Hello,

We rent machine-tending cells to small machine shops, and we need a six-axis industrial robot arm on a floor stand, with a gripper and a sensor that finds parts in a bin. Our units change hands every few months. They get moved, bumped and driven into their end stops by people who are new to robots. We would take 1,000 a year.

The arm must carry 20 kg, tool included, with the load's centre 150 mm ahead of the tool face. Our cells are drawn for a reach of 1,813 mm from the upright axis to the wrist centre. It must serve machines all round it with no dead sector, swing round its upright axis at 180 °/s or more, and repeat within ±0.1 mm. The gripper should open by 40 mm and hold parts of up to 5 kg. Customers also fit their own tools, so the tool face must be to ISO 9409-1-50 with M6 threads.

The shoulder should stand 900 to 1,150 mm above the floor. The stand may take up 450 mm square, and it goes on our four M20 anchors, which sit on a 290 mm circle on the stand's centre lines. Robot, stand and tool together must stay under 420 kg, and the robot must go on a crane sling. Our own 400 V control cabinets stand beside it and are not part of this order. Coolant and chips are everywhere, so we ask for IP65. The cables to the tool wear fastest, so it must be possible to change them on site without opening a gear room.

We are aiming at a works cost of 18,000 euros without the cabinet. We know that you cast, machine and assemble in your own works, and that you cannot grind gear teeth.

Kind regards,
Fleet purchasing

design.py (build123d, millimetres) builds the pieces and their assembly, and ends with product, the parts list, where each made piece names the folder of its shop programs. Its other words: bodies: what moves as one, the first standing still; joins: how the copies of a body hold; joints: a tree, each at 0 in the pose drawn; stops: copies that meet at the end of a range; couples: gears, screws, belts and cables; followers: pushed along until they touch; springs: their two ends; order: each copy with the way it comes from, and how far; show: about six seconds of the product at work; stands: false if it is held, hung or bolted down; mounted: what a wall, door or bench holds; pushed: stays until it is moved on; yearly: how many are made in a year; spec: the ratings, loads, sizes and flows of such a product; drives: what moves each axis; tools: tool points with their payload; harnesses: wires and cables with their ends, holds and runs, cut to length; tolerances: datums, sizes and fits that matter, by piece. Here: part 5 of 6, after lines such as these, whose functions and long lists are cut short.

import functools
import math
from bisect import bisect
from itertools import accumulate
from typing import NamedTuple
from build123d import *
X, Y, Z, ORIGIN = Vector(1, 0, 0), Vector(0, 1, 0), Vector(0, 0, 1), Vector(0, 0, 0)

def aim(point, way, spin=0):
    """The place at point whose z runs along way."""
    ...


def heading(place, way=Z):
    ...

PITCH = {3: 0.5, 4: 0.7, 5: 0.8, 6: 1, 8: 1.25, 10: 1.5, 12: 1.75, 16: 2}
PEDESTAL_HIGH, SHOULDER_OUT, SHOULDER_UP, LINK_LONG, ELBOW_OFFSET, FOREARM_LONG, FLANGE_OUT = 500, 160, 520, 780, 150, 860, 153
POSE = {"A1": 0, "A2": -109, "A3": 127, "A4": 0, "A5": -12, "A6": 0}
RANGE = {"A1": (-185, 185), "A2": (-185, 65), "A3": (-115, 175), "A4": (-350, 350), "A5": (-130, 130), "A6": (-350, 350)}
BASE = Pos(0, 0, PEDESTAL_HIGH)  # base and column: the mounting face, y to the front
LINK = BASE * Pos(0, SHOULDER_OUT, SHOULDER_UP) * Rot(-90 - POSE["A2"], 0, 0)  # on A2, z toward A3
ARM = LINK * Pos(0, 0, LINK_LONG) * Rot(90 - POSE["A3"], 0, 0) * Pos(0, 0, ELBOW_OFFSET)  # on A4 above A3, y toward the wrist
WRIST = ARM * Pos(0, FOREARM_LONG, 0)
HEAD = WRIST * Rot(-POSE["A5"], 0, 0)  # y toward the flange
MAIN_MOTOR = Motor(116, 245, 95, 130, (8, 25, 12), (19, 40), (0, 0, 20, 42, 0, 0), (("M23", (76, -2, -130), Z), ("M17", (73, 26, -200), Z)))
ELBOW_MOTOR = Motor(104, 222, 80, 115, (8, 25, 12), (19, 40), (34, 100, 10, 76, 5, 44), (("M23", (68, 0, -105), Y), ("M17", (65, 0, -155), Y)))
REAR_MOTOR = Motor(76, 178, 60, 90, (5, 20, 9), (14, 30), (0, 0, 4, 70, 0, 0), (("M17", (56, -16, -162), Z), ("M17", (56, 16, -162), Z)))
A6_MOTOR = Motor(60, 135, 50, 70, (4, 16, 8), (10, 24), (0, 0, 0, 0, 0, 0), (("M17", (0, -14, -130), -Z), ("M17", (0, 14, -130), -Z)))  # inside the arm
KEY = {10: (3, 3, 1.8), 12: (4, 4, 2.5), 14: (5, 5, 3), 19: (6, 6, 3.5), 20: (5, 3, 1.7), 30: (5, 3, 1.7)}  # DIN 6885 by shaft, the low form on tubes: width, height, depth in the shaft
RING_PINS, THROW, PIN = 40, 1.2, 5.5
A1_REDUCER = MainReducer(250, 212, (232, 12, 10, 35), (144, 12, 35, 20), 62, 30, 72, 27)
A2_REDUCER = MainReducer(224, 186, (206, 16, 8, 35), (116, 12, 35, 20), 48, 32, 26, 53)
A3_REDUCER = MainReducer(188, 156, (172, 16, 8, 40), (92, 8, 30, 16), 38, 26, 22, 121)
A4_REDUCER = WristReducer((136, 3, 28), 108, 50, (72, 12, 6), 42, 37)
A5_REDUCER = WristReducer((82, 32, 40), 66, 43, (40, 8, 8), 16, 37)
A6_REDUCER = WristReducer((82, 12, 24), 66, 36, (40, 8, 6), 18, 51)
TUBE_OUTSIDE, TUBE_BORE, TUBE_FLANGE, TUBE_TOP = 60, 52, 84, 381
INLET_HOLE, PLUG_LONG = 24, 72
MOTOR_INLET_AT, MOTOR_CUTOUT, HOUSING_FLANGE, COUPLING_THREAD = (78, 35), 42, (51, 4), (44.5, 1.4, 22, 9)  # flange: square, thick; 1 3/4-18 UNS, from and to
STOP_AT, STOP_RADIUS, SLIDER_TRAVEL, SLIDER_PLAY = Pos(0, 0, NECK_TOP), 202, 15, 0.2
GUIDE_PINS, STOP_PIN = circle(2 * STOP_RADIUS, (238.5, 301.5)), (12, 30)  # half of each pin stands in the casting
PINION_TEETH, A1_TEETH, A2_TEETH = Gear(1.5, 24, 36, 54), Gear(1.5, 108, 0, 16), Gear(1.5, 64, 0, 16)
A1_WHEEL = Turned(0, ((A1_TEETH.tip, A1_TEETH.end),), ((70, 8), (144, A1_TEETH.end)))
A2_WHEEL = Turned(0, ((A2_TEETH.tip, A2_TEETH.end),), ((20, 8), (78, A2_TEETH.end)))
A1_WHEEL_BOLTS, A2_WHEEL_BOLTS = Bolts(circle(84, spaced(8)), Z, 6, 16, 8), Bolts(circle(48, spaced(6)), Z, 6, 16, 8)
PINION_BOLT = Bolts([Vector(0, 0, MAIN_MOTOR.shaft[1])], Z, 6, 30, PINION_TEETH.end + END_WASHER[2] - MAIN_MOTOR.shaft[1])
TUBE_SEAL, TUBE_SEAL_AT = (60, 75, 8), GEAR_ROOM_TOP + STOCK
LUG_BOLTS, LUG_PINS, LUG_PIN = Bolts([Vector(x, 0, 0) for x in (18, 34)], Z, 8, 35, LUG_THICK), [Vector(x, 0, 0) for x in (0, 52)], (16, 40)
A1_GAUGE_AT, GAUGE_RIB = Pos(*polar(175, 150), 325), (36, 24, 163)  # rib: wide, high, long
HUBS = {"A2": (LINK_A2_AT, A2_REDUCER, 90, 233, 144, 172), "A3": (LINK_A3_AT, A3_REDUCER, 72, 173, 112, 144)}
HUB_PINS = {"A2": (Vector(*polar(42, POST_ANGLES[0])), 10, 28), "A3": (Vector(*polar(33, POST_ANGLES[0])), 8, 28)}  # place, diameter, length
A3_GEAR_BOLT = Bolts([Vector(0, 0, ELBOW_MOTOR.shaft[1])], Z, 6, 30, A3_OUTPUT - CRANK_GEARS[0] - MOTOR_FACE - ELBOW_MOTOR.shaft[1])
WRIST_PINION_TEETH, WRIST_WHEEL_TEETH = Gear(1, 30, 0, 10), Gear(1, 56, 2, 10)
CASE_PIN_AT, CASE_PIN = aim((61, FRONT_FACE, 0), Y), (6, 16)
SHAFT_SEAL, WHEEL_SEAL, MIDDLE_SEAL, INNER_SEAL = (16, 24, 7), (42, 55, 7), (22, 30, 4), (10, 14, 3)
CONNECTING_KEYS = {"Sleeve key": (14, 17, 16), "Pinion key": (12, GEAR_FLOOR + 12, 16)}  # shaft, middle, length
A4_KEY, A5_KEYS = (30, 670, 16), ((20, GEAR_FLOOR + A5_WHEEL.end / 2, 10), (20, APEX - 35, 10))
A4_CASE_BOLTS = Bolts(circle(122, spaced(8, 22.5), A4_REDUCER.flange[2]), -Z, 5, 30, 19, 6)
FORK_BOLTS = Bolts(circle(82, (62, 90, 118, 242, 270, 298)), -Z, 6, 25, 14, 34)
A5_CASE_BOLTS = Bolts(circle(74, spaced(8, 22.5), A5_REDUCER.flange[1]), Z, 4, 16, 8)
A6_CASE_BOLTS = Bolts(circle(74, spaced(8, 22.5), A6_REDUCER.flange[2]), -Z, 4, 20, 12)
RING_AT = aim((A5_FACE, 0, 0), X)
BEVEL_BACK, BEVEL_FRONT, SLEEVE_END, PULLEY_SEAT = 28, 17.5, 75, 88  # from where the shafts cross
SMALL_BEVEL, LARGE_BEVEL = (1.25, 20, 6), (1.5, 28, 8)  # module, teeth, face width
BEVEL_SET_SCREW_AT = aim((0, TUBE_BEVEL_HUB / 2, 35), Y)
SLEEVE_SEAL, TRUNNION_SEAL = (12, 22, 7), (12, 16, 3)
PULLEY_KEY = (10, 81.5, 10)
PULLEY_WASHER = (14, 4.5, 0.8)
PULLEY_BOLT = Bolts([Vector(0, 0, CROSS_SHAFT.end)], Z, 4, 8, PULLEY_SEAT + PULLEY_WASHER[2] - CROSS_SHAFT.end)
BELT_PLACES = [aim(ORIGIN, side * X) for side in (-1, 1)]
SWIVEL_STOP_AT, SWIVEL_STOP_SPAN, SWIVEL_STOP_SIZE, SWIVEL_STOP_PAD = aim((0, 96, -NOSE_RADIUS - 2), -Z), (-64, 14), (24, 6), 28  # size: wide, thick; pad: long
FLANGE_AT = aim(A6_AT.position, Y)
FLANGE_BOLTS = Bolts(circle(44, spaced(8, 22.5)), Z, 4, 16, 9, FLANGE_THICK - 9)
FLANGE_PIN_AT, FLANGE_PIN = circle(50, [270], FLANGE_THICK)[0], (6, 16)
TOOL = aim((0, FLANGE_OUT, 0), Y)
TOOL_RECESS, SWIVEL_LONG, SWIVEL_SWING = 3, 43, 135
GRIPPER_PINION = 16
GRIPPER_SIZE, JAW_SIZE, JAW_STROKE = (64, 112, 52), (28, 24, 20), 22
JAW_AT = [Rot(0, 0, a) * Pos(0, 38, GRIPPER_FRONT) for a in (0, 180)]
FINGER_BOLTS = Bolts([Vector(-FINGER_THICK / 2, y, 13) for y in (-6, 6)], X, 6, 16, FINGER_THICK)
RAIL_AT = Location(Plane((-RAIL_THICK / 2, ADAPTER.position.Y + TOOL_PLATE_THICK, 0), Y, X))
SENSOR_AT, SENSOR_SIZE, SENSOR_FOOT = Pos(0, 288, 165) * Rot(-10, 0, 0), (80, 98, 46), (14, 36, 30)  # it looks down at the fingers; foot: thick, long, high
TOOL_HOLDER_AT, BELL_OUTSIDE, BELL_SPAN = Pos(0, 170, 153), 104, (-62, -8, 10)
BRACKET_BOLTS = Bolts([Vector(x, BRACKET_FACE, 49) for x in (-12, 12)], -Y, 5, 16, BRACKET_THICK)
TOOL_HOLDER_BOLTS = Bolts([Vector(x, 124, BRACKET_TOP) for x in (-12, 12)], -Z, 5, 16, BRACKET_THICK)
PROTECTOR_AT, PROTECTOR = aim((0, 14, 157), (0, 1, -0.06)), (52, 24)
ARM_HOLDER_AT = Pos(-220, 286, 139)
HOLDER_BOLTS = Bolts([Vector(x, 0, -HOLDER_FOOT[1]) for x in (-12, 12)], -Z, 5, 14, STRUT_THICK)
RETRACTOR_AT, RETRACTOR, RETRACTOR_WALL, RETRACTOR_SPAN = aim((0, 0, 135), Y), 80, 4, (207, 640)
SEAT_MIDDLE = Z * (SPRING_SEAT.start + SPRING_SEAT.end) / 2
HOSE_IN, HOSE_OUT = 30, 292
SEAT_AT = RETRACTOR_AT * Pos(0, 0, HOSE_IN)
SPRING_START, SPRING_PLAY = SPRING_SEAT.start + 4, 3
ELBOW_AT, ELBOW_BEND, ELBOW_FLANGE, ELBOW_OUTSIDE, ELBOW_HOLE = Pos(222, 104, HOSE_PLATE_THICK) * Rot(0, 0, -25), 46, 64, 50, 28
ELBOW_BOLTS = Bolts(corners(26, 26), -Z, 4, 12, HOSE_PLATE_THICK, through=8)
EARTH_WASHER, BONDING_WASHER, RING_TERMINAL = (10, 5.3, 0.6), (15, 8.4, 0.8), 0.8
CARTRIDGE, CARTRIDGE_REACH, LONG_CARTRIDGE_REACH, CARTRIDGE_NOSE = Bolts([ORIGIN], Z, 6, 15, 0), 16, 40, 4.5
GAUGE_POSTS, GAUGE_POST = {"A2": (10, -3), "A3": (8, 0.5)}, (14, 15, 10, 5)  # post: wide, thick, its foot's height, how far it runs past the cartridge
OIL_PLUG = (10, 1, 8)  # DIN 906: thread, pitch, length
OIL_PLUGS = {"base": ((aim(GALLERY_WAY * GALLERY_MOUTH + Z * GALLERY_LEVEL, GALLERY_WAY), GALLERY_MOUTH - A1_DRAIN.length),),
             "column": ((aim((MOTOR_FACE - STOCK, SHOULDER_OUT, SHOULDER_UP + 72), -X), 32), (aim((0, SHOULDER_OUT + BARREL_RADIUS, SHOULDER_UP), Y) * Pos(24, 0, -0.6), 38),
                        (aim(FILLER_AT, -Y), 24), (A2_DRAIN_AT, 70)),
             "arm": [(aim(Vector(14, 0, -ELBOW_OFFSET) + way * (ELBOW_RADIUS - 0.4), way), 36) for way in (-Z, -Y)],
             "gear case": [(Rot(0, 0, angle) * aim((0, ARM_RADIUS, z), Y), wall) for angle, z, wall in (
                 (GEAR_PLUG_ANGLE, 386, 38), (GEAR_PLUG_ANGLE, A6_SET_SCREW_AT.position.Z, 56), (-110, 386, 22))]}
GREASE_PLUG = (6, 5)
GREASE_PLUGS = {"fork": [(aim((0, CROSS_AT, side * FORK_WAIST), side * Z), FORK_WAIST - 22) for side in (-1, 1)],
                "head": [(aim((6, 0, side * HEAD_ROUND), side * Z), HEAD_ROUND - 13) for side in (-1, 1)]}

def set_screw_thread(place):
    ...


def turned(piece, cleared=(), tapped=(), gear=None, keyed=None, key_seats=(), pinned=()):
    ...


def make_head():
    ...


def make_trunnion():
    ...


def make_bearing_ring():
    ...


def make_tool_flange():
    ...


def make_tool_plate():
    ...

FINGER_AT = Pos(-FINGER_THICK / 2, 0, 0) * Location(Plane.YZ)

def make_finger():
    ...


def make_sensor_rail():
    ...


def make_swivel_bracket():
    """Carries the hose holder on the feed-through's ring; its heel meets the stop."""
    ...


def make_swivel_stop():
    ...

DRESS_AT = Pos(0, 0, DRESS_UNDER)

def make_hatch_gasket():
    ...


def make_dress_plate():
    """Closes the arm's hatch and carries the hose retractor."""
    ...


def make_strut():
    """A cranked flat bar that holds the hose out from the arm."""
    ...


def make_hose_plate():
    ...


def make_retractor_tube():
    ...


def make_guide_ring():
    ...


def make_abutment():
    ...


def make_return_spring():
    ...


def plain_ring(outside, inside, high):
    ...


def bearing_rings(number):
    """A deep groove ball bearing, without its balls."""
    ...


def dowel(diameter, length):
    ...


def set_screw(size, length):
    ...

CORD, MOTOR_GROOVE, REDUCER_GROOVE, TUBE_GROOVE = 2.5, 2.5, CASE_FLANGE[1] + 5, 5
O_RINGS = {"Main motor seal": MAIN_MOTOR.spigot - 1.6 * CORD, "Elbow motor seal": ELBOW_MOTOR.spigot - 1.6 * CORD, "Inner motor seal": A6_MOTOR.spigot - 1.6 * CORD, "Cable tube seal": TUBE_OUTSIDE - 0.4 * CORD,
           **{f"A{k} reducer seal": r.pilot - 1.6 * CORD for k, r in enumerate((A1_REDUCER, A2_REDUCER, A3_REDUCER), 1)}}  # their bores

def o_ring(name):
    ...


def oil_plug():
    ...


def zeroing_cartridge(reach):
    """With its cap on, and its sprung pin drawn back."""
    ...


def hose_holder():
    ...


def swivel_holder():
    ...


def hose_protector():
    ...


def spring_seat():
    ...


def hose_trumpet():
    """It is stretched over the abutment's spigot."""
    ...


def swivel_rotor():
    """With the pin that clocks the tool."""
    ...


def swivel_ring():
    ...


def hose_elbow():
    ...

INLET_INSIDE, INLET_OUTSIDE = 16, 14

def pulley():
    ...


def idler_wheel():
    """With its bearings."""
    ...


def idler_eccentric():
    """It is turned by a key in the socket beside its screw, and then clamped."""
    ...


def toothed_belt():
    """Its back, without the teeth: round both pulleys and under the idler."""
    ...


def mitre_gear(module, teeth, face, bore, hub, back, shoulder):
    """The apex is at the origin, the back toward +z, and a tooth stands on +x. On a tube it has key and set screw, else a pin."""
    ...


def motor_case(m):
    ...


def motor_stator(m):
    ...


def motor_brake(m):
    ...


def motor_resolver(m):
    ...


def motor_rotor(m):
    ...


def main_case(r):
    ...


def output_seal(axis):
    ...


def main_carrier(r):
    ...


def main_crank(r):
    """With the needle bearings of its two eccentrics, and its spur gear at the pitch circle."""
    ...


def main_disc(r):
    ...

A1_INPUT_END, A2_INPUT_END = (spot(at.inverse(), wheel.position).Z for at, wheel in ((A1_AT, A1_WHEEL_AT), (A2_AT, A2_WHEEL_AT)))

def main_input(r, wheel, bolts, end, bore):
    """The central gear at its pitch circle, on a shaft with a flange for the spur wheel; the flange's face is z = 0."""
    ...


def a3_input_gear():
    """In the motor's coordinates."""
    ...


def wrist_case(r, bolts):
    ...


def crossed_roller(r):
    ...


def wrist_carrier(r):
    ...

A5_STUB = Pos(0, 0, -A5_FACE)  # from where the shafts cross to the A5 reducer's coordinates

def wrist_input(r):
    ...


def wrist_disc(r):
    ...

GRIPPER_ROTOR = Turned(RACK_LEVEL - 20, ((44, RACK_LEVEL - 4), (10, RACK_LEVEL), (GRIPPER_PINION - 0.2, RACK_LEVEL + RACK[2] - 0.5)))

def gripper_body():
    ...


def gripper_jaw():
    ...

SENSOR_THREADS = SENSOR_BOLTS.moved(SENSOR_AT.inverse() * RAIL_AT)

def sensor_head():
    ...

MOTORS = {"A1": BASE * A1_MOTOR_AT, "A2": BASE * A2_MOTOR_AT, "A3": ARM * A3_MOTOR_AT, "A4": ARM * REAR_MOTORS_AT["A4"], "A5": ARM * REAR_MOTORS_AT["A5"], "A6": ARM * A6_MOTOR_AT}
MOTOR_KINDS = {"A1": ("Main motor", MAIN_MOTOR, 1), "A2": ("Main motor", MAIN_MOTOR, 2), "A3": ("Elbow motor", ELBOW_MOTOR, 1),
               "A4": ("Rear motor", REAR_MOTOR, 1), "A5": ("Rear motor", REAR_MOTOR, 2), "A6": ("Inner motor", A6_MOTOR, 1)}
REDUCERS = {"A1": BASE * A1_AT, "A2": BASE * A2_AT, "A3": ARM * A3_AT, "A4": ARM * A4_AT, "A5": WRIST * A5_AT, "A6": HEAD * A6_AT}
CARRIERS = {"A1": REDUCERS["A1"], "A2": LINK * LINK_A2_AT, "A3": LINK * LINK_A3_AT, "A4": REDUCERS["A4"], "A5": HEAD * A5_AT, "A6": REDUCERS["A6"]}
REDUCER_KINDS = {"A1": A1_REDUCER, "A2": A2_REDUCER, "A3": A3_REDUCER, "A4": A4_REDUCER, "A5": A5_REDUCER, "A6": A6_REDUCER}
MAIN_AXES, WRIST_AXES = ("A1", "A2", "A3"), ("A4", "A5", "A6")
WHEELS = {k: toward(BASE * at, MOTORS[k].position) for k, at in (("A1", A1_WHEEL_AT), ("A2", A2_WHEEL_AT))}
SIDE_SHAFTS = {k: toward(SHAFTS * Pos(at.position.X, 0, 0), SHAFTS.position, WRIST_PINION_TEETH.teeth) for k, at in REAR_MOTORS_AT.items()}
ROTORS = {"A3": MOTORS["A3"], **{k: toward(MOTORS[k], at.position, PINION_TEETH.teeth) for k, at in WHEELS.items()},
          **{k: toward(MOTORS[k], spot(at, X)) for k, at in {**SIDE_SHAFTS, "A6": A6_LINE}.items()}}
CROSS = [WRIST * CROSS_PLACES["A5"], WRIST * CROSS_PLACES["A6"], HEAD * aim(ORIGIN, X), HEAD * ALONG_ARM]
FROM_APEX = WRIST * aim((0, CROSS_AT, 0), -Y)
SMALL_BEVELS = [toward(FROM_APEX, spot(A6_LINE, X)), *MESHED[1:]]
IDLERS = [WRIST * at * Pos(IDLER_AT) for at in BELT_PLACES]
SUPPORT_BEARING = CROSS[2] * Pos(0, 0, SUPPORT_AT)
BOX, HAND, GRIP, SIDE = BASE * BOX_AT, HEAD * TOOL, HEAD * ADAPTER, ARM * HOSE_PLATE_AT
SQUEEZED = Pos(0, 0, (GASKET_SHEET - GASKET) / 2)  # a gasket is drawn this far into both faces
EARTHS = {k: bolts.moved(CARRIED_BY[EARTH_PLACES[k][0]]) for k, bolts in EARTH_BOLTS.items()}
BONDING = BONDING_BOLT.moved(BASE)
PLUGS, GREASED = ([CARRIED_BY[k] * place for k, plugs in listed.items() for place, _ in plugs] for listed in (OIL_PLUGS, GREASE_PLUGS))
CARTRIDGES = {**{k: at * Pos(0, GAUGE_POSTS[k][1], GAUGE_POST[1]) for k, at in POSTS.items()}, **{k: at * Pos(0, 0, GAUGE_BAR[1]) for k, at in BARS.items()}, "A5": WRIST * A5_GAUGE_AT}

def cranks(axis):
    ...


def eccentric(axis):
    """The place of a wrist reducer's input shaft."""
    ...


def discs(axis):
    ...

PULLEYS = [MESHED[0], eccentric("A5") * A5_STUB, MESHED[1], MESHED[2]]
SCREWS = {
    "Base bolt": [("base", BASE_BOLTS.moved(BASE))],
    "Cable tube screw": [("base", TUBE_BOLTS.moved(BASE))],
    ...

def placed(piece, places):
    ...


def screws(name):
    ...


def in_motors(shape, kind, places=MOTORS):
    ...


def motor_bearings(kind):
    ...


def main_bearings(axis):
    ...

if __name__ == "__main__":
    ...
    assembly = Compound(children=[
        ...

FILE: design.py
        *placed(mitre_gear(*SMALL_BEVEL, 10, 17, BEVEL_BACK, 12.5), SMALL_BEVELS),  # Small bevel
        *placed(pulley(), PULLEYS),  # Pulley
        *placed(plain_ring(*PULLEY_WASHER), [at * Pos(0, 0, PULLEY_SEAT) for at in PULLEYS]),  # Pulley washer
        *placed(idler_eccentric(), IDLERS),  # Idler eccentric
        *placed(idler_wheel(), IDLERS),  # Idler wheel
        *placed(toothed_belt(), [WRIST * at for at in BELT_PLACES]),  # Belt
        HEAD * make_head(),  # Head-1
        CROSS[2] * make_trunnion(),  # Trunnion-1
        WRIST * RING_AT * make_bearing_ring(),  # Bearing ring-1
        SUPPORT_BEARING * bearing_rings("6805")[0],  # Support bearing inner-1
        SUPPORT_BEARING * bearing_rings("6805")[1],  # Support bearing outer-1
        HEAD * FLANGE_AT * make_tool_flange(),  # Tool flange-1
        HEAD * FLANGE_AT * Pos(FLANGE_PIN_AT - Z * FLANGE_PIN[1] / 2) * dowel(*FLANGE_PIN),  # Flange pin-1
        HEAD * SWIVEL_STOP_AT * make_swivel_stop(),  # Swivel stop-1
        HAND * swivel_rotor(),  # Swivel rotor-1
        HAND * swivel_ring(),  # Swivel ring-1
        HEAD * make_swivel_bracket(),  # Swivel bracket-1
        HEAD * TOOL_HOLDER_AT * swivel_holder(),  # Swivel holder-1
        HEAD * PROTECTOR_AT * hose_protector(),  # Hose protector-1
        GRIP * make_tool_plate(),  # Tool plate-1
        GRIP * gripper_body(),  # Gripper body-1
        GRIP * turned(GRIPPER_ROTOR),  # Gripper rotor-1
        *placed(gripper_jaw(), [GRIP * at for at in JAW_AT]),  # Gripper jaw
        *placed(make_finger(), [GRIP * at * FINGER_AT for at in JAW_AT]),  # Finger
        HEAD * RAIL_AT * make_sensor_rail(),  # Sensor rail-1
        HEAD * SENSOR_AT * sensor_head(),  # Sensor head-1
        ARM * ARM_HOLDER_AT * hose_holder(),  # Hose holder-1
        ARM * DRESS_AT * SQUEEZED * make_hatch_gasket(),  # Hatch gasket-1
        ARM * DRESS_AT * make_dress_plate(),  # Dress plate-1
        ARM * make_strut(),  # Strut-1
        ARM * RETRACTOR_AT * make_retractor_tube(),  # Retractor tube-1
        ARM * RETRACTOR_AT * make_guide_ring(),  # Guide ring-1
        ARM * RETRACTOR_AT * make_abutment(),  # Abutment-1
        ARM * RETRACTOR_AT * hose_trumpet(),  # Hose trumpet-1
        ARM * SEAT_AT * spring_seat(),  # Spring seat-1
        ARM * SEAT_AT * Pos(0, 0, SPRING_START) * make_return_spring(),  # Return spring-1
        SIDE * make_hose_plate(),  # Hose plate-1
        SIDE * ELBOW_AT * hose_elbow(),  # Hose elbow-1
        BASE * A1_GAUGE_AT * zeroing_cartridge(LONG_CARTRIDGE_REACH),  # Long zeroing cartridge-1
        *placed(zeroing_cartridge(CARTRIDGE_REACH), CARTRIDGES.values()),  # Zeroing cartridge
        *placed(oil_plug(), PLUGS),  # Oil plug
        *placed(set_screw(*GREASE_PLUG), GREASED),  # Grease plug
        *placed(plain_ring(*EARTH_WASHER), [aim(*b.points, b.way) for b in EARTHS.values()]),  # Earth lock washer
        aim(*BONDING.points, BONDING.way) * plain_ring(*BONDING_WASHER),  # Bonding lock washer-1
        *in_motors(motor_case, MAIN_MOTOR),  # Main motor case
        *in_motors(motor_stator, MAIN_MOTOR),  # Main motor stator
        *in_motors(motor_brake, MAIN_MOTOR),  # Main motor brake
        *in_motors(motor_resolver, MAIN_MOTOR),  # Main motor resolver
        *in_motors(motor_rotor, MAIN_MOTOR, ROTORS),  # Main motor rotor
        *motor_bearings(MAIN_MOTOR),  # Main motor bearing
        *in_motors(motor_case, ELBOW_MOTOR),  # Elbow motor case
        *in_motors(motor_stator, ELBOW_MOTOR),  # Elbow motor stator
        *in_motors(motor_brake, ELBOW_MOTOR),  # Elbow motor brake
        *in_motors(motor_resolver, ELBOW_MOTOR),  # Elbow motor resolver
        *in_motors(motor_rotor, ELBOW_MOTOR, ROTORS),  # Elbow motor rotor
        *motor_bearings(ELBOW_MOTOR),  # Elbow motor bearing
        *in_motors(motor_case, REAR_MOTOR),  # Rear motor case
        *in_motors(motor_stator, REAR_MOTOR),  # Rear motor stator
        *in_motors(motor_brake, REAR_MOTOR),  # Rear motor brake
        *in_motors(motor_resolver, REAR_MOTOR),  # Rear motor resolver
        *in_motors(motor_rotor, REAR_MOTOR, ROTORS),  # Rear motor rotor
        *motor_bearings(REAR_MOTOR),  # Rear motor bearing
        *in_motors(motor_case, A6_MOTOR),  # Inner motor case
        *in_motors(motor_stator, A6_MOTOR),  # Inner motor stator
        *in_motors(motor_brake, A6_MOTOR),  # Inner motor brake
        *in_motors(motor_resolver, A6_MOTOR),  # Inner motor resolver
        *in_motors(motor_rotor, A6_MOTOR, ROTORS),  # Inner motor rotor
        *motor_bearings(A6_MOTOR),  # Inner motor bearing
        REDUCERS["A1"] * main_case(A1_REDUCER),  # A1 reducer case-1
        CARRIERS["A1"] * main_carrier(A1_REDUCER),  # A1 reducer carrier-1
        *main_bearings("A1"),  # A1 reducer bearing
        output_seal("A1"),  # A1 reducer output seal-1
        *placed(main_crank(A1_REDUCER), cranks("A1")),  # A1 reducer crank
        *placed(main_disc(A1_REDUCER), discs("A1")),  # A1 reducer disc
        WHEELS["A1"] * main_input(A1_REDUCER, A1_WHEEL, A1_WHEEL_BOLTS, A1_INPUT_END, TUBE_OUTSIDE + 3),  # A1 reducer input-1
        REDUCERS["A1"] * Pos(0, 0, REDUCER_GROOVE) * o_ring("A1 reducer seal"),  # A1 reducer seal-1
        REDUCERS["A2"] * main_case(A2_REDUCER),  # A2 reducer case-1
        CARRIERS["A2"] * main_carrier(A2_REDUCER),  # A2 reducer carrier-1
        *main_bearings("A2"),  # A2 reducer bearing
        output_seal("A2"),  # A2 reducer output seal-1
        *placed(main_crank(A2_REDUCER), cranks("A2")),  # A2 reducer crank
        *placed(main_disc(A2_REDUCER), discs("A2")),  # A2 reducer disc
        WHEELS["A2"] * main_input(A2_REDUCER, A2_WHEEL, A2_WHEEL_BOLTS, A2_INPUT_END, 0),  # A2 reducer input-1
        REDUCERS["A2"] * Pos(0, 0, REDUCER_GROOVE) * o_ring("A2 reducer seal"),  # A2 reducer seal-1
        REDUCERS["A3"] * main_case(A3_REDUCER),  # A3 reducer case-1
        CARRIERS["A3"] * main_carrier(A3_REDUCER),  # A3 reducer carrier-1
        *main_bearings("A3"),  # A3 reducer bearing
        output_seal("A3"),  # A3 reducer output seal-1
        *placed(main_crank(A3_REDUCER), cranks("A3")),  # A3 reducer crank
        *placed(main_disc(A3_REDUCER), discs("A3")),  # A3 reducer disc
        ROTORS["A3"] * a3_input_gear(),  # A3 reducer input-1
        REDUCERS["A3"] * Pos(0, 0, REDUCER_GROOVE) * o_ring("A3 reducer seal"),  # A3 reducer seal-1
        REDUCERS["A4"] * wrist_case(A4_REDUCER, A4_CASE_BOLTS),  # A4 reducer case-1
        CARRIERS["A4"] * wrist_carrier(A4_REDUCER),  # A4 reducer carrier-1
        REDUCERS["A4"] * Pos(0, 0, 4) * crossed_roller(A4_REDUCER),  # A4 reducer bearing-1
        eccentric("A4") * wrist_input(A4_REDUCER),  # A4 reducer input-1
        *placed(wrist_disc(A4_REDUCER), discs("A4")),  # A4 reducer disc
        REDUCERS["A5"] * wrist_case(A5_REDUCER, A5_CASE_BOLTS),  # A5 reducer case-1
        CARRIERS["A5"] * wrist_carrier(A5_REDUCER),  # A5 reducer carrier-1
        REDUCERS["A5"] * Pos(0, 0, 4) * crossed_roller(A5_REDUCER),  # A5 reducer bearing-1
        eccentric("A5") * wrist_input(A5_REDUCER),  # A5 reducer input-1
        *placed(wrist_disc(A5_REDUCER), discs("A5")),  # A5 reducer disc
        REDUCERS["A6"] * wrist_case(A6_REDUCER, A6_CASE_BOLTS),  # A6 reducer case-1
        CARRIERS["A6"] * wrist_carrier(A6_REDUCER),  # A6 reducer carrier-1
        REDUCERS["A6"] * Pos(0, 0, 4) * crossed_roller(A6_REDUCER),  # A6 reducer bearing-1
        eccentric("A6") * wrist_input(A6_REDUCER),  # A6 reducer input-1
        *placed(wrist_disc(A6_REDUCER), discs("A6")),  # A6 reducer disc
        *placed(o_ring("Main motor seal"), [MOTORS[k] * Pos(0, 0, MOTOR_GROOVE) for k in WHEELS]),  # Main motor seal
        MOTORS["A3"] * Pos(0, 0, MOTOR_GROOVE) * o_ring("Elbow motor seal"),  # Elbow motor seal-1
        MOTORS["A6"] * Pos(0, 0, MOTOR_GROOVE) * o_ring("Inner motor seal"),  # Inner motor seal-1
        CARRIERS["A1"] * Pos(0, 0, TUBE_GROOVE) * o_ring("Cable tube seal"),  # Cable tube seal-1
        *screws("Base bolt"),  # Base bolt
        *screws("Cable tube screw"),  # Cable tube screw
        *screws("Hanger screw"),  # Hanger screw
        *screws("Earth screw"),  # Earth screw
        *screws("Bonding screw"),  # Bonding screw
        *screws("Socket screw"),  # Socket screw
        *screws("Box screw"),  # Box screw
        *screws("Panel screw"),  # Panel screw
        *screws("Board screw"),  # Board screw
        *screws("Guide screw"),  # Guide screw
        *screws("Main output screw"),  # Main output screw
        *screws("A2 output screw"),  # A2 output screw
        *screws("A1 case screw"),  # A1 case screw
        *screws("A2 case screw"),  # A2 case screw
        *screws("A2 stop screw"),  # A2 stop screw
        *screws("A2 gauge screw"),  # A2 gauge screw
        *screws("Wheel screw"),  # Wheel screw
        *screws("Pinion screw"),  # Pinion screw
        *screws("Motor screw"),  # Motor screw
        *screws("Lug screw"),  # Lug screw
        *screws("Tie plate screw"),  # Tie plate screw

        *screws("Outrigger screw"),  # Outrigger screw
        *screws("Short clamp screw"),  # Short clamp screw
        *screws("Clamp screw"),  # Clamp screw
        *screws("Hub cover screw"),  # Hub cover screw
        *screws("A3 output screw"),  # A3 output screw
        *screws("A3 case screw"),  # A3 case screw
        *screws("A3 stop screw"),  # A3 stop screw
        *screws("A3 gauge screw"),  # A3 gauge screw
        *screws("Gauge bar screw"),  # Gauge bar screw
        *screws("Rear motor screw"),  # Rear motor screw
        *screws("Inner motor screw"),  # Inner motor screw
        *screws("Wrist pinion screw"),  # Wrist pinion screw
        *screws("Forearm screw"),  # Forearm screw
        *screws("A4 case screw"),  # A4 case screw
        *screws("Fork screw"),  # Fork screw
        *screws("Sleeve screw"),  # Sleeve screw
        *screws("Leg screw"),  # Leg screw
        *screws("Head screw"),  # Head screw
        *screws("Trunnion screw"),  # Trunnion screw
        *screws("A6 case screw"),  # A6 case screw
        *screws("Pulley screw"),  # Pulley screw
        *screws("Idler screw"),  # Idler screw
        *screws("Cover screw"),  # Cover screw
        *screws("Flange screw"),  # Flange screw
        *screws("Tool screw"),  # Tool screw
        *screws("Gripper screw"),  # Gripper screw
        *screws("Finger screw"),  # Finger screw
        *screws("Rail screw"),  # Rail screw
        *screws("Sensor screw"),  # Sensor screw
        *screws("Swivel stop screw"),  # Swivel stop screw
        *screws("Bracket screw"),  # Bracket screw
        *screws("Tool holder screw"),  # Tool holder screw
        *screws("Arm holder screw"),  # Arm holder screw
        *screws("Strut screw"),  # Strut screw
        *screws("Dress plate screw"),  # Dress plate screw
        *screws("Dress pad screw"),  # Dress pad screw
        *screws("Foot screw"),  # Foot screw
        *screws("Keel screw"),  # Keel screw
        *screws("Hose plate screw"),  # Hose plate screw
        *screws("Elbow screw"),  # Elbow screw
    ])


# ---------------------------------------------------------------- the product

def xyz(v):
    return [round(c, 3) for c in v]


def each(name, *numbers):
    return [f"{name}-{k}" for k in numbers or [1]]


def one(*names):
    return [f"{name}-1" for name in names]


def screw_copies(name, group):
    counts = [0, *accumulate(len(b.points) for _, b in SCREWS[name])]
    return each(name, *range(counts[group] + 1, counts[group + 1] + 1))


def threads(*groups):
    return [{"male": False, "d": b.size, "pitch": PITCH[b.size], "from": xyz(p), "to": xyz(p - b.way * b.thread)} for b in groups for p in b.points]


def stud(d, pitch, start, end):
    return [{"male": True, "d": d, "pitch": pitch, "from": [0, 0, start], "to": [0, 0, end]}]


def socket(*sizes):
    return [{**thread, "male": False} for thread in stud(*sizes)]


WHITE, DARK, MOTOR_GREY, PEDESTAL_GREY, HOSE_GREY = "#e6e6e4 paint", "#38383a paint", "#4b5257 paint", "#b4b4b4 paint", "#505458 paint"
IRON, CAST_ALUMINIUM, ALUMINIUM, SHEET_ALUMINIUM = "ductile iron", "aluminium A356", "aluminium 6061-T6", "aluminium 5052-H32"
MILD, STRUCTURAL, C45, TEMPERED, ACETAL = "mild steel S235", "structural steel S355", "steel C45", "alloy steel 42CrMo4", "acetal (POM)"
SHAFT_STEEL, WEAR_STEEL, NITRIDING_STEEL, EXTRUDED_ALUMINIUM = "hardened shaft steel", "wear steel 450 HB", "nitriding steel 31CrMoV9", "aluminium 6063-T6"
MADE = {
    "Foot plate": (MILD, PEDESTAL_GREY), "Top plate": (MILD, PEDESTAL_GREY), "Post": (MILD, PEDESTAL_GREY), "Web": (MILD, PEDESTAL_GREY),
    "Base": (IRON, DARK), "Cable tube": (C45, "blackened steel"), "Cable hanger": (MILD, "zinc steel"), "Box gasket": ("rubber NBR", "black rubber"),
    "Connector box": (CAST_ALUMINIUM, DARK), "Connector panel": (SHEET_ALUMINIUM, DARK), "Resolver board": ("FR4", "green plastic"), "Memory board": ("FR4", "green plastic"),
    "Stop guide": (TEMPERED, "blackened steel"), "Stop slider": (TEMPERED, "blackened steel"), "Stop lug": (STRUCTURAL, WHITE),
    "Column": (IRON, WHITE), "Tie plate": (MILD, WHITE), "Outrigger": (MILD, DARK),
    "A1 wheel": (NITRIDING_STEEL, "steel"), "A2 wheel": (NITRIDING_STEEL, "steel"), "Main pinion": (NITRIDING_STEEL, "steel"), "A2 stop block": (MILD, WHITE), "A3 stop block": (MILD, WHITE),
    "Link arm": (CAST_ALUMINIUM, WHITE), "Shoulder cover": (SHEET_ALUMINIUM, WHITE), "Elbow cover": (SHEET_ALUMINIUM, WHITE),
    "Arm housing": (CAST_ALUMINIUM, WHITE), "Gear case": (ALUMINIUM, WHITE), "Forearm": (CAST_ALUMINIUM, WHITE),
    "Rear sleeve": (C45, "steel"), "A6 sleeve": (C45, "steel"), "Connecting shaft": (SHAFT_STEEL, "steel"), "Wrist pinion": (TEMPERED, "steel"), "A4 wheel": (TEMPERED, "steel"),
    "A4 tube": (C45, "steel"), "A5 tube": (C45, "steel"), "A6 shaft": (SHAFT_STEEL, "steel"),
    "Fork": (CAST_ALUMINIUM, WHITE), "Side cover": (CAST_ALUMINIUM, WHITE), "Cover gasket": ("rubber NBR", "black rubber"), "Head": (CAST_ALUMINIUM, WHITE),
    "Bearing sleeve": (ALUMINIUM, "aluminium"), "Cross shaft": (SHAFT_STEEL, "steel"), "Trunnion": (TEMPERED, "steel"), "Bearing ring": (ALUMINIUM, "aluminium"), "Tool flange": (TEMPERED, "blackened steel"),
    "Tool plate": (ALUMINIUM, "black aluminium"), "Finger": (STRUCTURAL, "black paint"), "Sensor rail": (SHEET_ALUMINIUM, "#6c6e70 paint"),
    "Dress plate": (STRUCTURAL, HOSE_GREY), "Strut": (STRUCTURAL, HOSE_GREY), "Cable riser": (MILD, WHITE), "Hose plate": (MILD, "#9c9c9c paint"),
    "Retractor tube": (EXTRUDED_ALUMINIUM, HOSE_GREY), "Guide ring": (ACETAL, "#505458 plastic"), "Abutment": (ACETAL, "#505458 plastic"), "Swivel bracket": (MILD, "zinc steel"),
    "Return spring": ("spring steel", "steel"),
    "A5 wheel": (TEMPERED, "steel"), **{f"{name} gasket": ("rubber NBR", "black rubber") for name in ("Panel", "Shoulder", "Elbow", "Hatch")},
    "Lug buffer": ("rubber NBR", "black rubber"), "Trunnion shaft": (SHAFT_STEEL, "steel"), "Sleeve shim": ("steel DC01", "steel"), "Gauge bar": (MILD, WHITE),
    **{f"{k} gauge post": (MILD, WHITE) for k in GAUGE_POSTS}, **{f"{k} pressure ring": (WEAR_STEEL, "steel") for k in HUBS}, "Swivel stop": (STRUCTURAL, "blackened steel"),
}


def bought(name, material, finish, grams, **more):
    return {"bought": name, "material": material, "finish": finish, "grams": grams, **more}


# each motor: what it is sold as, and the grams of case, stator, rotor, brake, resolver and a bearing
MOTOR_UNITS = {
    "Main motor": (MAIN_MOTOR, "AC servo motor 3 kW, 10 N m, 6.5 A, 400 V, with 24 V holding brake, resolver, temperature sensor and shaft seal", (3400, 3900, 2200, 1500, 350, 120)),
    "Elbow motor": (ELBOW_MOTOR, "AC servo motor 1.6 kW, 5 N m, 3.6 A, 400 V, with 24 V holding brake, resolver, temperature sensor and shaft seal", (2400, 2600, 1700, 1100, 220, 120)),
    "Rear motor": (REAR_MOTOR, "AC servo motor 0.75 kW, 1.6 N m, 1.9 A, 400 V, with 24 V holding brake, resolver, temperature sensor and shaft seal", (1050, 1150, 800, 420, 60, 75)),
    "Inner motor": (A6_MOTOR, "AC servo motor 0.5 kW, 1.1 N m, 1.4 A, 400 V, with 24 V holding brake, resolver, temperature sensor and shaft seal", (520, 480, 380, 170, 30, 50)),
}
# each reducer: what it is sold as, and the grams of case, carrier, input, a disc, a bearing, a crank and the output seal
REDUCER_UNITS = {
    "A1": ("hollow two-stage cycloidal reducer, size 250, ratio 27, 980 N m, with main bearings, FKM output seal and centre gear", (5700, 5200, 1200, 1500, 550, 360, 60)),
    "A2": ("two-stage cycloidal reducer, size 224, ratio 53, 1225 N m, with main bearings, FKM output seal and input shaft", (5000, 4700, 450, 1200, 450, 400, 50)),
    "A3": ("two-stage cycloidal reducer, size 188, ratio 121, 600 N m, with main bearings, FKM output seal and input gear", (3900, 3000, 170, 800, 370, 330, 40)),
    "A4": ("hollow cycloidal reducer, size 108, ratio 37, 120 N m, with crossed roller bearing and seal", (1800, 1100, 280, 470, 75)),
    "A5": ("cycloidal reducer, size 66 long, ratio 37, 78 N m, with crossed roller bearing and seal", (440, 370, 80, 125, 45)),
    "A6": ("cycloidal reducer, size 66, ratio 51, 50 N m, with crossed roller bearing and seal", (420, 330, 110, 80, 45)),
}
TAPPED = {
    "Main motor rotor": [PINION_BOLT], "Elbow motor rotor": [A3_GEAR_BOLT], "A1 reducer input": [A1_WHEEL_BOLTS], "A2 reducer input": [A2_WHEEL_BOLTS],
    **{f"{k} reducer carrier": [REDUCER_KINDS[k].output_bolts] for k in MAIN_AXES},
    "A4 reducer carrier": [FORK_BOLTS], "A5 reducer input": [PULLEY_BOLT.moved(A5_STUB)], "A6 reducer carrier": [FLANGE_BOLTS._replace(way=-Z)],
    "Gripper jaw": [FINGER_BOLTS], "Sensor head": [SENSOR_THREADS], "Hose holder": [HOLDER_BOLTS], "Hose elbow": [ELBOW_BOLTS],
    "Tube bevel": [set_screw_thread(BEVEL_SET_SCREW_AT)], "Swivel ring": [BRACKET_BOLTS.moved(TOOL.inverse())], "Swivel holder": [TOOL_HOLDER_BOLTS.moved(TOOL_HOLDER_AT.inverse())],
}
GRIPPER = "servo gripper 24 V 1 A, 400 N, 2 x 22 mm stroke, with geared motor, brake and rack and pinion"
FEED_THROUGH = "rotary feed-through ISO 9409-1-50 with sealed bearings and slip ring, 8 ways 60 V 2 A, two M12 sockets in, two leads out"
PIECES = {
    **{name: {"folder": name.lower().replace(" ", "_"), "material": material, "finish": finish} for name, (material, finish) in MADE.items()},
    **{name: {"bought": f"ISO4762 M{groups[0][1].size}x{groups[0][1].length:g}"} for name, groups in SCREWS.items()},
    **{f"{name} {part}": bought(sold, material, finish, g) for name, (_, sold, grams) in MOTOR_UNITS.items()
       for (part, material, finish), g in zip((("case", "aluminium", MOTOR_GREY), ("stator", "copper", "copper"), ("rotor", "steel", "steel"), ("brake", "steel", "blackened steel"),
                                               ("resolver", "steel", "brass"), ("bearing", "steel", "steel")), grams)},
    **{f"{k} reducer {part}": bought(sold, "steel", WHITE if part == "case" else "steel", g) for k, (sold, grams) in REDUCER_UNITS.items()
       for part, g in zip(("case", "carrier", "input", "disc", "bearing", "crank"), grams)},
    **{f"{k} reducer output seal": bought(REDUCER_UNITS[k][0], "rubber FKM", "black rubber", REDUCER_UNITS[k][1][-1]) for k in MAIN_AXES},
    **{f"{name} bearing {side}": {"bought": f"BEARING {number}"} for name, number in (("Small", 6800), ("Sleeve", 6000), ("Shaft", 6001), ("Tube", 6804), ("Support", 6805)) for side in ("inner", "outer")},
    **{name: {"bought": f"ORING {bore:g}x{CORD}"} for name, bore in O_RINGS.items()},
    **{name: bought("parallel key DIN 6885 {} x {} x {}".format(*KEY[shaft][:2], long), "steel", "steel", grams) for name, (shaft, _, long), grams in (
        ("A4 key", A4_KEY, 1.8), ("A5 key", A5_KEYS[0], 1), ("Shaft key", PULLEY_KEY, 0.65), ("Sleeve key", CONNECTING_KEYS["Sleeve key"], 2.9), ("Pinion key", CONNECTING_KEYS["Pinion key"], 1.9))},
    **{f"Idler {part}": bought("belt tensioner: smooth idler 32 x 15 with sealed needle bearing on an eccentric", "steel", "steel", g) for part, g in (("eccentric", 34), ("wheel", 55))},
    **{name: {"bought": f"ISO2338 {d}x{long}"} for name, (d, long) in (("Case pin", CASE_PIN), *((f"{k} hub pin", pin[1:]) for k, pin in HUB_PINS.items()))},
    **{name: bought("hardened dowel pin ISO 8734 {} x {}".format(*sizes), "steel", "steel", grams) for name, sizes, grams in (("Stop pin", STOP_PIN, 26), ("Lug pin", LUG_PIN, 63))},
    **{name: bought("radial shaft seal {} x {} x {} FKM".format(*sizes), "rubber FKM", "black rubber", grams) for name, sizes, grams in (
        ("Lip seal", TUBE_SEAL, 22), ("Shaft seal", SHAFT_SEAL, 4), ("Wheel seal", WHEEL_SEAL, 15), ("Middle seal", MIDDLE_SEAL, 2), ("Inner seal", INNER_SEAL, 0.4),
        ("Sleeve seal", SLEEVE_SEAL, 4), ("Trunnion seal", TRUNNION_SEAL, 0.5))},
    "Base washer": {"bought": "ISO7089 M16"}, "Housing nut": {"bought": "ISO4032 M4"}, "Earth nut": {"bought": "ISO4032 M5"}, "Grease plug": {"bought": "ISO4026 M6x5"},
    "Diamond pin": bought("diamond locating pin 12 x 36", "steel", "steel", 26),
    "Circlip": bought("circlip for bores DIN 472 28 x 1.2", "spring steel", "blackened steel", 1.8),
    "Shaft spacer": bought("spacer ring 12 x 17 x 3", "steel", "steel", 2.6),
    "Bonding lock washer": bought("serrated lock washer DIN 6798 A 8.4", "steel", "zinc steel", 0.8),
    "Base pin": {"bought": "ISO2338 12x36"}, "Flange pin": {"bought": "ISO2338 6x16"}, "Set screw": {"bought": "ISO4026 M4x4"},
    "Spring pin": bought("spring pin ISO 8752 2.5 x 16", "spring steel", "blackened steel", 0.4),
    "Needle bearing": bought("drawn cup needle bearing HK1010", "steel", "steel", 4),
    "End washer": bought("shaft end washer 6.6 x 26 x 3", "steel", "steel", 12),
    "Earth lock washer": bought("serrated lock washer DIN 6798 A 5.3", "steel", "zinc steel", 0.3),
    "Pulley washer": bought("washer 4.5 x 14 x 0.8", "steel", "zinc steel", 1),
    "Pinion washer": bought("washer 4.5 x 16 x 1.5", "steel", "zinc steel", 2),
    "Tube bevel": bought("hardened mitre gear, module 1.5, 28 teeth, bore 20 with keyway, M4 thread and cross hole", "steel", "steel", 105),
    "Large bevel": bought("hardened mitre gear, module 1.5, 28 teeth, bore 10 with pin hole", "steel", "steel", 55),
    "Small bevel": bought("hardened mitre gear, module 1.25, 20 teeth, bore 10 with pin hole", "steel", "steel", 28),
    "Pulley": bought("toothed pulley 5MGT, 28 teeth, for 15 mm belt, bore 10 with keyway and counterbore", "steel", "steel", 175),
    "Belt": bought("toothed belt 375-5MGT-15, GT3 profile", "rubber CR", "black rubber", 23),
    "Buffer": bought("hardened stop pin 20 x 55 with polyurethane sleeve 32 x 24", "steel", "#d8d8d0 plastic", 150),
    "Grommet": bought("split push-in cable grommet 32", "rubber EPDM", "black rubber", 5),
    "Cable entry": bought("split push-in cable entry 46, with strain relief and screen clamp", "rubber EPDM", "black rubber", 18),
    "Riser grommet": bought("pipe grommet 64 x 50", "rubber EPDM", "black rubber", 16),
    **{name: bought(f"mastering gauge cartridge M6 x {reach}", "steel", "steel", grams, threads=stud(6, 1, 0, -CARTRIDGE.length))
       for name, reach, grams in (("Zeroing cartridge", CARTRIDGE_REACH, 6), ("Long zeroing cartridge", LONG_CARTRIDGE_REACH, 9))},
    "Oil plug": bought("taper plug DIN 906 M10x1", "steel", "zinc steel", 4, threads=stud(*OIL_PLUG[:2], 0, -OIL_PLUG[2])),
    "Conduit clamp": bought("hinged hose clamp 27", "PA6", "black plastic", 45),
    "Hose holder": bought("hinged hose holder NW29 with two brass M5 inserts", "PA6", "#505458 plastic", 110),
    "Swivel holder": bought("hinged hose holder NW29 with bell mouth, swivel insert and two brass M5 inserts", "PA6", "black plastic", 290),
    "Hose protector": bought("split protector ring for conduit NW29, 52 x 24", "rubber TPU", "black rubber", 28),
    "Spring seat": bought("split spring holder ring for conduit NW29, 71 x 16, with spring groove", "rubber TPU", "black rubber", 48),
    "Hose trumpet": bought("push-on bend protector 80 x 70 for conduit NW29", "rubber TPU", "#505458 rubber", 150),
    "Swivel rotor": bought(FEED_THROUGH, "aluminium", "black aluminium", 480), "Swivel ring": bought(FEED_THROUGH, "aluminium", "black aluminium", 300),
    "Hose elbow": bought("flanged conduit elbow 90 deg for conduit NW29", "PA6", "#3c3c3e plastic", 110),
    "Panel socket": bought("M23 signal receptacle with 6 crimp contacts, 125 V 8 A", "zinc", "nickel", 55, threads=stud(INLET_HOLE, 1.5, -1, -INLET_INSIDE) + stud(23, 1, INLET_OUTSIDE, 4)),
    "Socket nut": bought("lock nut M24x1.5", "brass", "nickel", 8, threads=socket(INLET_HOLE, 1.5, 0, -4)),
    "Cable plug": bought("M23 signal plug with 6 crimp contacts and coupling nut, 125 V 8 A", "zinc", "#4a4a4c paint", 120, threads=socket(23, 1, 4, INLET_OUTSIDE)),
    "Motor socket": bought("receptacle MIL-DTL-5015 with seal, insert 28-21, 37 crimp pins, 500 V 13 A", "aluminium", DARK, 110, threads=stud(*COUPLING_THREAD)),
    "Motor plug": bought("plug MIL-DTL-5015 with coupling nut, 90 deg back shell and screen gland, insert 28-21, 37 crimp sockets, 500 V 13 A", "aluminium", "#4a4a4c paint", 290,
                         threads=socket(*COUPLING_THREAD)),
    "Gripper body": bought(GRIPPER, "aluminium", "black paint", 850), "Gripper rotor": bought(GRIPPER, "steel", "steel", 200), "Gripper jaw": bought(GRIPPER, "steel", "blackened steel", 150),
    "Sensor head": bought("3D position sensor 24 V 0.4 A", "aluminium", "#8e8e8e paint", 650),
}
for name, groups in TAPPED.items():
    PIECES[name]["threads"] = threads(*groups)
for name in ("Motor screw", "Rear motor screw"):  # bright, in a coat of zinc flake
    PIECES[name]["finish"] = "zinc steel"


def motor_fixed(axis):
    name, _, k = MOTOR_KINDS[axis]
    return [f"{name} {part}-{k}" for part in ("case", "stator", "brake", "resolver")] + each(f"{name} bearing", 2 * k - 1, 2 * k)


def rotor(axis):
    name, _, k = MOTOR_KINDS[axis]
    return f"{name} rotor-{k}"


def reducer(axis, *parts):
    counts = {"disc": 2, "crank": 3, "bearing": 2 if axis in MAIN_AXES else 1}
    return [c for part in parts for c in each(f"{axis} reducer {part}", *range(1, counts.get(part, 1) + 1))]


# the wrist's four short shafts: each with its holder, the kind of its bearings, and the first of these
WRIST_SHAFTS = {1: ("Cross shaft-1", "Bearing sleeve-1", "Sleeve", 1), 2: ("Cross shaft-2", "Bearing sleeve-2", "Sleeve", 3),
                3: ("Trunnion shaft-1", "Trunnion-1", "Small", 1), 4: ("Cross shaft-3", "Bearing sleeve-3", "Sleeve", 5)}


def small_bearings(side, shaft):
    *_, kind, first = WRIST_SHAFTS[shaft]
    return each(f"{kind} bearing {side}", first, first + 1)


def shaft_seal(k):
    return WRIST_SHAFTS[k][1].replace("Bearing sleeve", "Sleeve").replace("-", " seal-")


def cross_shaft(k):
    return [WRIST_SHAFTS[k][0], f"Shaft key-{k}", f"Spring pin-{k}", *small_bearings("inner", k)]


def earth_copy(part, name):
    return f"Earth {part}-{list(EARTHS).index(name) + 1}"


def cartridge(axis):
    return f"Zeroing cartridge-{list(CARTRIDGES).index(axis) + 1}"


def plugs_of(carrier, name="Oil plug", listed=OIL_PLUGS):
    return [f"{name}-{k}" for k, on in enumerate((on for on, plugs in listed.items() for _ in plugs), 1) if on == carrier]


def grease_plugs(carrier):
    return plugs_of(carrier, "Grease plug", GREASE_PLUGS)


def pulley_set(k):
    return [f"Pulley-{k}", f"Pulley washer-{k}"]


BODIES = {
    "base": [],
    "stop slider": one("Stop slider"),
    "column": [*one("Column", "Lip seal", "Riser grommet", "Cable riser", "Cable entry", "Stop lug", "Lug buffer", "Tie plate", "Outrigger", "A2 stop block", "A2 gauge post", "Long zeroing cartridge"), *each("Conduit clamp", 1, 2),
               *each("Lug pin", 1, 2), earth_copy("lock washer", "column"), cartridge("A2"), *plugs_of("column"),
               *motor_fixed("A1"), *motor_fixed("A2"), *each("Main motor seal", 1, 2), *(c for k in WHEELS for c in reducer(k, "case", "bearing", "seal", "output seal"))],
    "link": [*one("Link arm", "Shoulder cover", "Elbow cover", "Shoulder gasket", "Elbow gasket"), *each("Buffer", 1, 2), *each("Conduit clamp", 3, 4), earth_copy("lock washer", "link"),
             *(c for k in HUBS for c in (*one(f"{k} pressure ring", f"{k} hub pin"), *reducer(k, "carrier")))],
    "arm": [*one("Arm housing", "A3 stop block", "A3 gauge post", "Grommet", "Case pin", "Gear case", "Forearm", "Gauge bar", "Wheel seal", "Elbow motor seal", "Inner motor seal", "Dress plate", "Strut",
                 "Hose holder", "Retractor tube", "Guide ring", "Abutment", "Hose trumpet", "Return spring", "Hose plate", "Hose elbow", "Tube bearing outer", "Hatch gasket"), "Conduit clamp-5", earth_copy("lock washer", "arm"),
            *(c for name in ("Shaft bearing outer", "Shaft seal", "Circlip") for c in each(name, 1, 2)), cartridge("A3"), cartridge("A4"), *plugs_of("arm"), *plugs_of("gear case"),
            *(c for k in ("A3", *WRIST_AXES) for c in motor_fixed(k)), *reducer("A3", "case", "bearing", "seal", "output seal"), *reducer("A4", "case", "bearing")],
    "fork": [*one("Fork", "Bearing ring", "Support bearing outer"), *(c for name in ("Cover gasket", "Side cover", "Bearing sleeve", "Sleeve seal", "Sleeve shim", "Belt", "Idler eccentric") for c in each(name, 1, 2)),
             "Tube bearing outer-3", cartridge("A5"), *grease_plugs("fork"), *small_bearings("outer", 1), *small_bearings("outer", 2), *reducer("A4", "carrier"), *reducer("A5", "case", "bearing")],
    "head": [*one("Head", "Trunnion", "Trunnion seal", "Support bearing inner", "Swivel stop"), "Bearing sleeve-3", "Sleeve seal-3", "Sleeve shim-3", "Gauge bar-2", cartridge("A6"), *grease_plugs("head"), *small_bearings("outer", 3), *small_bearings("outer", 4),
             *reducer("A5", "carrier"), *reducer("A6", "case", "bearing")],
    "flange": [*one("Tool flange", "Flange pin", "Swivel rotor", "Tool plate", "Gripper body", "Sensor rail", "Sensor head"), *reducer("A6", "carrier")],
    "hose swivel": one("Swivel ring", "Swivel bracket", "Swivel holder", "Hose protector"),
    **{f"jaw {k}": [f"Gripper jaw-{k}", f"Finger-{k}"] for k in (1, 2)},
    "gripper rotor": one("Gripper rotor"),
    "spring seat": one("Spring seat"),
    **{f"A{k} rotor": [rotor(f"A{k}"), f"Main pinion-{k}", f"End washer-{k}"] for k in (1, 2)},
    **{f"{k} input": [*reducer(k, "input"), f"{k} wheel-1"] for k in WHEELS},
    "A3 rotor": [rotor("A3"), *reducer("A3", "input")],
    **{f"{axis} rotor": [rotor(axis), *(f"{name}-{k}" for name in ("Rear sleeve", "Connecting shaft", *CONNECTING_KEYS, "Shaft bearing inner", "Shaft spacer", "Wrist pinion", "Pinion washer"))]
       for k, axis in enumerate(SIDE_SHAFTS, 1)},
    **{f"A{4 + k} idler": [f"Idler wheel-{k}"] for k in (1, 2)},
    "A4 input": [*one("A4 wheel", "A4 tube", "A4 key", "Middle seal"), "Tube bearing outer-2", *reducer("A4", "input")],
    "A5 tube": [*one("A5 wheel", "A5 tube", "Tube bevel", "Needle bearing", "Inner seal"), *each("A5 key", 1, 2), "Set screw-2", *each("Tube bearing inner", 1, 2, 3)],
    "A5 cross shaft": [*cross_shaft(1), "Large bevel-1", *pulley_set(1)],
    "A5 input": [*reducer("A5", "input"), *pulley_set(2)],
    "A6 rotor": [rotor("A6"), *one("A6 sleeve", "A6 shaft", "Small bevel", "Set screw"), *each("Spring pin", 5, 6)],
    "A6 cross shaft": [*cross_shaft(2), "Small bevel-2", *pulley_set(3)],
    "A6 trunnion shaft": [*cross_shaft(3), "Small bevel-3", *pulley_set(4)],
    "A6 input": [*cross_shaft(4), "Small bevel-4", *reducer("A6", "input")],
    **{f"{axis} crank {k}": [f"{axis} reducer crank-{k}"] for axis in MAIN_AXES for k in (1, 2, 3)},
    **{f"{axis} disc {k}": [f"{axis} reducer disc-{k}"] for axis in REDUCERS for k in (1, 2)},
}
for name, groups in SCREWS.items():
    for k, (on, _) in enumerate(groups):
        BODIES[on] += screw_copies(name, k)


def hinge(name, on, place, way=Z, moves=None, **more):
    return {"name": name, "type": "hinge", "on": on, "moves": moves or name, "at": xyz(place.position), "axis": [round(c, 6) for c in heading(place, way)], **more}


def slide(name, on, place, way, travel, **more):
    return {**hinge(name, on, place, way), "type": "slide", "range": travel, **more}


def main_joint(axis, on, moves, place, way, **more):
    return hinge(axis, on, place, way, moves, range=[limit - POSE[axis] for limit in RANGE[axis]], **more)


CARRIER_BODY = {"A1": "base", "A2": "link", "A3": "link"}
JOINTS = [
    main_joint("A1", "base", "column", REDUCERS["A1"], Z), main_joint("A2", "column", "link", LINK, -X), main_joint("A3", "link", "arm", ARM * Pos(0, 0, -ELBOW_OFFSET), -X),
    main_joint("A4", "arm", "fork", REDUCERS["A4"], -Z), main_joint("A6", "head", "flange", HAND, Z),
    # bent straight up, the tool meets the retractor, so A5 runs from end to end with the wrist turned aside; the hose keeps its holder on top
    main_joint("A5", "fork", "head", WRIST, -X, after={"A4": 90, "hose swivel": -90}),
    *(slide(f"jaw {k}", "flange", GRIP * at, -Y, [0, JAW_STROKE]) for k, at in enumerate(JAW_AT, 1)),
    hinge("gripper rotor", "flange", GRIP),
    # the holder swings only as the hose is drawn out; the feed-through's ring runs on its rotor, and its angle is counted from the head, which has its stop
    hinge("hose swivel", "head", HAND, range=[-SWIVEL_SWING, SWIVEL_SWING], holds_by="load", after={"spring seat": 100}),
    hinge("stop slider", "base", BASE * STOP_AT, range=[-SLIDER_TRAVEL, SLIDER_TRAVEL]),
    slide("spring seat", "arm", ARM * SEAT_AT * Pos(SEAT_MIDDLE), Z, [-HOSE_IN, HOSE_OUT], holds_by="load"),
    *(hinge(f"{k} {part}", "column", at) for k in WHEELS for part, at in (("input", WHEELS[k]), ("rotor", MOTORS[k]))),
    hinge("A3 rotor", "arm", MOTORS["A3"], -Z),
    hinge("A4 input", "arm", REDUCERS["A4"], -Z), hinge("A4 rotor", "arm", MOTORS["A4"]),
    *(hinge(f"A{4 + k} idler", "fork", at) for k, at in enumerate(IDLERS, 1)),
    hinge("A5 input", "fork", REDUCERS["A5"]), hinge("A5 cross shaft", "fork", CROSS[0]), hinge("A5 tube", "fork", FROM_APEX, -Z), hinge("A5 rotor", "arm", MOTORS["A5"]),
    hinge("A6 input", "head", CROSS[3]), hinge("A6 trunnion shaft", "head", CROSS[2]), hinge("A6 cross shaft", "fork", CROSS[1]), hinge("A6 rotor", "fork", FROM_APEX, -Z),
    *(hinge(f"{axis} crank {k}", CARRIER_BODY[axis], at) for axis in MAIN_AXES for k, at in enumerate(cranks(axis), 1)),
    *(hinge(f"{axis} disc {k}", f"{axis} crank 1", cranks(axis)[0] * Pos(side * THROW, 0, 0)) for axis in MAIN_AXES for k, side in ((1, 1), (2, -1))),
    *(hinge(f"{axis} disc {k}", f"{axis} input", at, way) for axis, way in zip(WRIST_AXES, (-Z, Z, -Z)) for k, at in enumerate(discs(axis), 1)),
]


def couple(follows, drive, ratio, *between, **more):
    return {"follows": follows, "drive": drive, "ratio": ratio, "between": list(between), **more}


def in_unit(follows, axis, ratio, part, other):
    return couple(follows, axis, ratio, f"{axis} reducer {part}", f"{axis} reducer {other}", unit=True)


WRIST_STAGE = WRIST_WHEEL_TEETH.teeth / WRIST_PINION_TEETH.teeth
TURNS = {"A1": -1, "A2": 1, "A3": 1}  # of the carrier in the case, for one of the joint
COUPLES = [
    *(in_unit(f"{k} {'rotor' if k == 'A3' else 'input'}", k, TURNS[k] * REDUCER_KINDS[k].ratio, "input-1", "crank-1") for k in MAIN_AXES),
    *(in_unit(f"{axis} crank {k}", axis, -TURNS[axis] * RING_PINS, f"crank-{k}", "input-1") for axis in MAIN_AXES for k in (1, 2, 3)),
    *(in_unit(f"{axis} disc {k}", axis, TURNS[axis] * RING_PINS, f"disc-{k}", "case-1") for axis in MAIN_AXES for k in (1, 2)),
    *(in_unit(f"{k} input", k, -REDUCER_KINDS[k].ratio, "input-1", "carrier-1") for k in WRIST_AXES),
    *(in_unit(f"{axis} disc {k}", axis, REDUCER_KINDS[axis].ratio + 1, f"disc-{k}", "carrier-1") for axis in WRIST_AXES for k in (1, 2)),
    couple("A1 rotor", "A1 input", A1_TEETH.teeth / PINION_TEETH.teeth, "Main pinion-1", "A1 wheel-1"),
    couple("A2 rotor", "A2 input", A2_TEETH.teeth / PINION_TEETH.teeth, "Main pinion-2", "A2 wheel-1"),
    couple("A4 rotor", "A4 input", -WRIST_STAGE, "Wrist pinion-1", "A4 wheel-1"),
    {"follows": "A5 cross shaft", "drive": "A5 input", "between": ["Pulley-1", "Pulley-2"], "belt": "Belt-1"},
    couple("A5 tube", "A5 cross shaft", 1, "Tube bevel-1", "Large bevel-1"),
    couple("A5 rotor", "A5 tube", -WRIST_STAGE, "Wrist pinion-2", "A5 wheel-1"),
    {"follows": "A5 idler", "drive": "A5 input", "between": ["Idler wheel-1", "Pulley-2"], "belt": "Belt-1", "crossed": True},
    {"follows": "A6 idler", "drive": "A6 trunnion shaft", "between": ["Idler wheel-2", "Pulley-4"], "belt": "Belt-2", "crossed": True},
    couple("A6 trunnion shaft", "A6 input", -1, "Small bevel-3", "Small bevel-4"),
    {"follows": "A6 cross shaft", "drive": "A6 trunnion shaft", "between": ["Pulley-3", "Pulley-4"], "belt": "Belt-2"},
    couple("A6 rotor", "A6 cross shaft", 1, "Small bevel-1", "Small bevel-2"),
    couple("gripper rotor", "jaw 1", -math.degrees(2 / GRIPPER_PINION), "Gripper rotor-1", "Gripper jaw-1", unit=True),
    couple("jaw 2", "gripper rotor", -math.radians(GRIPPER_PINION / 2), "Gripper jaw-2", "Gripper rotor-1", unit=True),
]

PINNED = [("Large bevel-1", "Cross shaft-1"), *((f"Small bevel-{k}", WRIST_SHAFTS[k][0]) for k in (2, 3, 4)), one("A6 sleeve", "A6 shaft"), one("Small bevel", "A6 shaft")]
JOINS = [
    # the pedestal has MAG fillet welds
    *([c, plate_copy, "weld"] for c in each("Post", 1, 2, 3, 4) for plate_copy in one("Foot plate", "Top plate")),
    *([f"Web-{k}", f"Post-{post}", "weld"] for k in (1, 2, 3, 4) for post in (k, k % 4 + 1)),
    *([a, b, "press"] for a, b in (
        ("Base pin-1", "Top plate-1"), ("Diamond pin-1", "Top plate-1"), ("Flange pin-1", "Tool flange-1"), ("Lip seal-1", "Column-1"), ("Grommet-1", "Arm housing-1"), ("Riser grommet-1", "Column-1"),
        *((f"{pin}-{k}", c) for pin, c in (("Stop pin", "Base-1"), ("Lug pin", "Column-1")) for k in (1, 2)), *((c, "Link arm-1") for c in each("Buffer", 1, 2)),
        *(one(f"{k} hub pin", f"{k} reducer carrier") for k in HUBS), one("Case pin", "Arm housing"),
        one("Hose trumpet", "Abutment"), one("Cable entry", "Cable riser"), one("Wheel seal", "Forearm"), one("Middle seal", "A4 wheel"), one("Inner seal", "A5 tube"),
        *((f"Shaft bearing inner-{k}", f"Connecting shaft-{k}") for k in (1, 2)),
        *((c, "Gear case-1") for c in (*each("Shaft bearing outer", 1, 2), *each("Shaft seal", 1, 2))),
        ("A4 wheel-1", "A4 tube-1"),  # shrunk on
        ("Tube bearing outer-2", "A4 wheel-1"), ("Tube bearing outer-3", "A4 reducer carrier-1"),
        *((c, "A5 tube-1") for c in ("Needle bearing-1", *each("Tube bearing inner", 1, 2, 3))),
        *((f"Spring pin-{k}", c) for k, pinned in enumerate(PINNED, 1) for c in pinned),
        *((small_bearings("inner", k)[0], shaft) for k, (shaft, *_) in WRIST_SHAFTS.items()),
        *((c, holder) for k, (_, holder, *_) in WRIST_SHAFTS.items() for c in (*small_bearings("outer", k), shaft_seal(k))),
        ("Support bearing outer-1", "Bearing ring-1"))),
    ["Cable riser-1", "Tie plate-1", "weld"], ["Lug buffer-1", "Stop lug-1", "glue"],
]
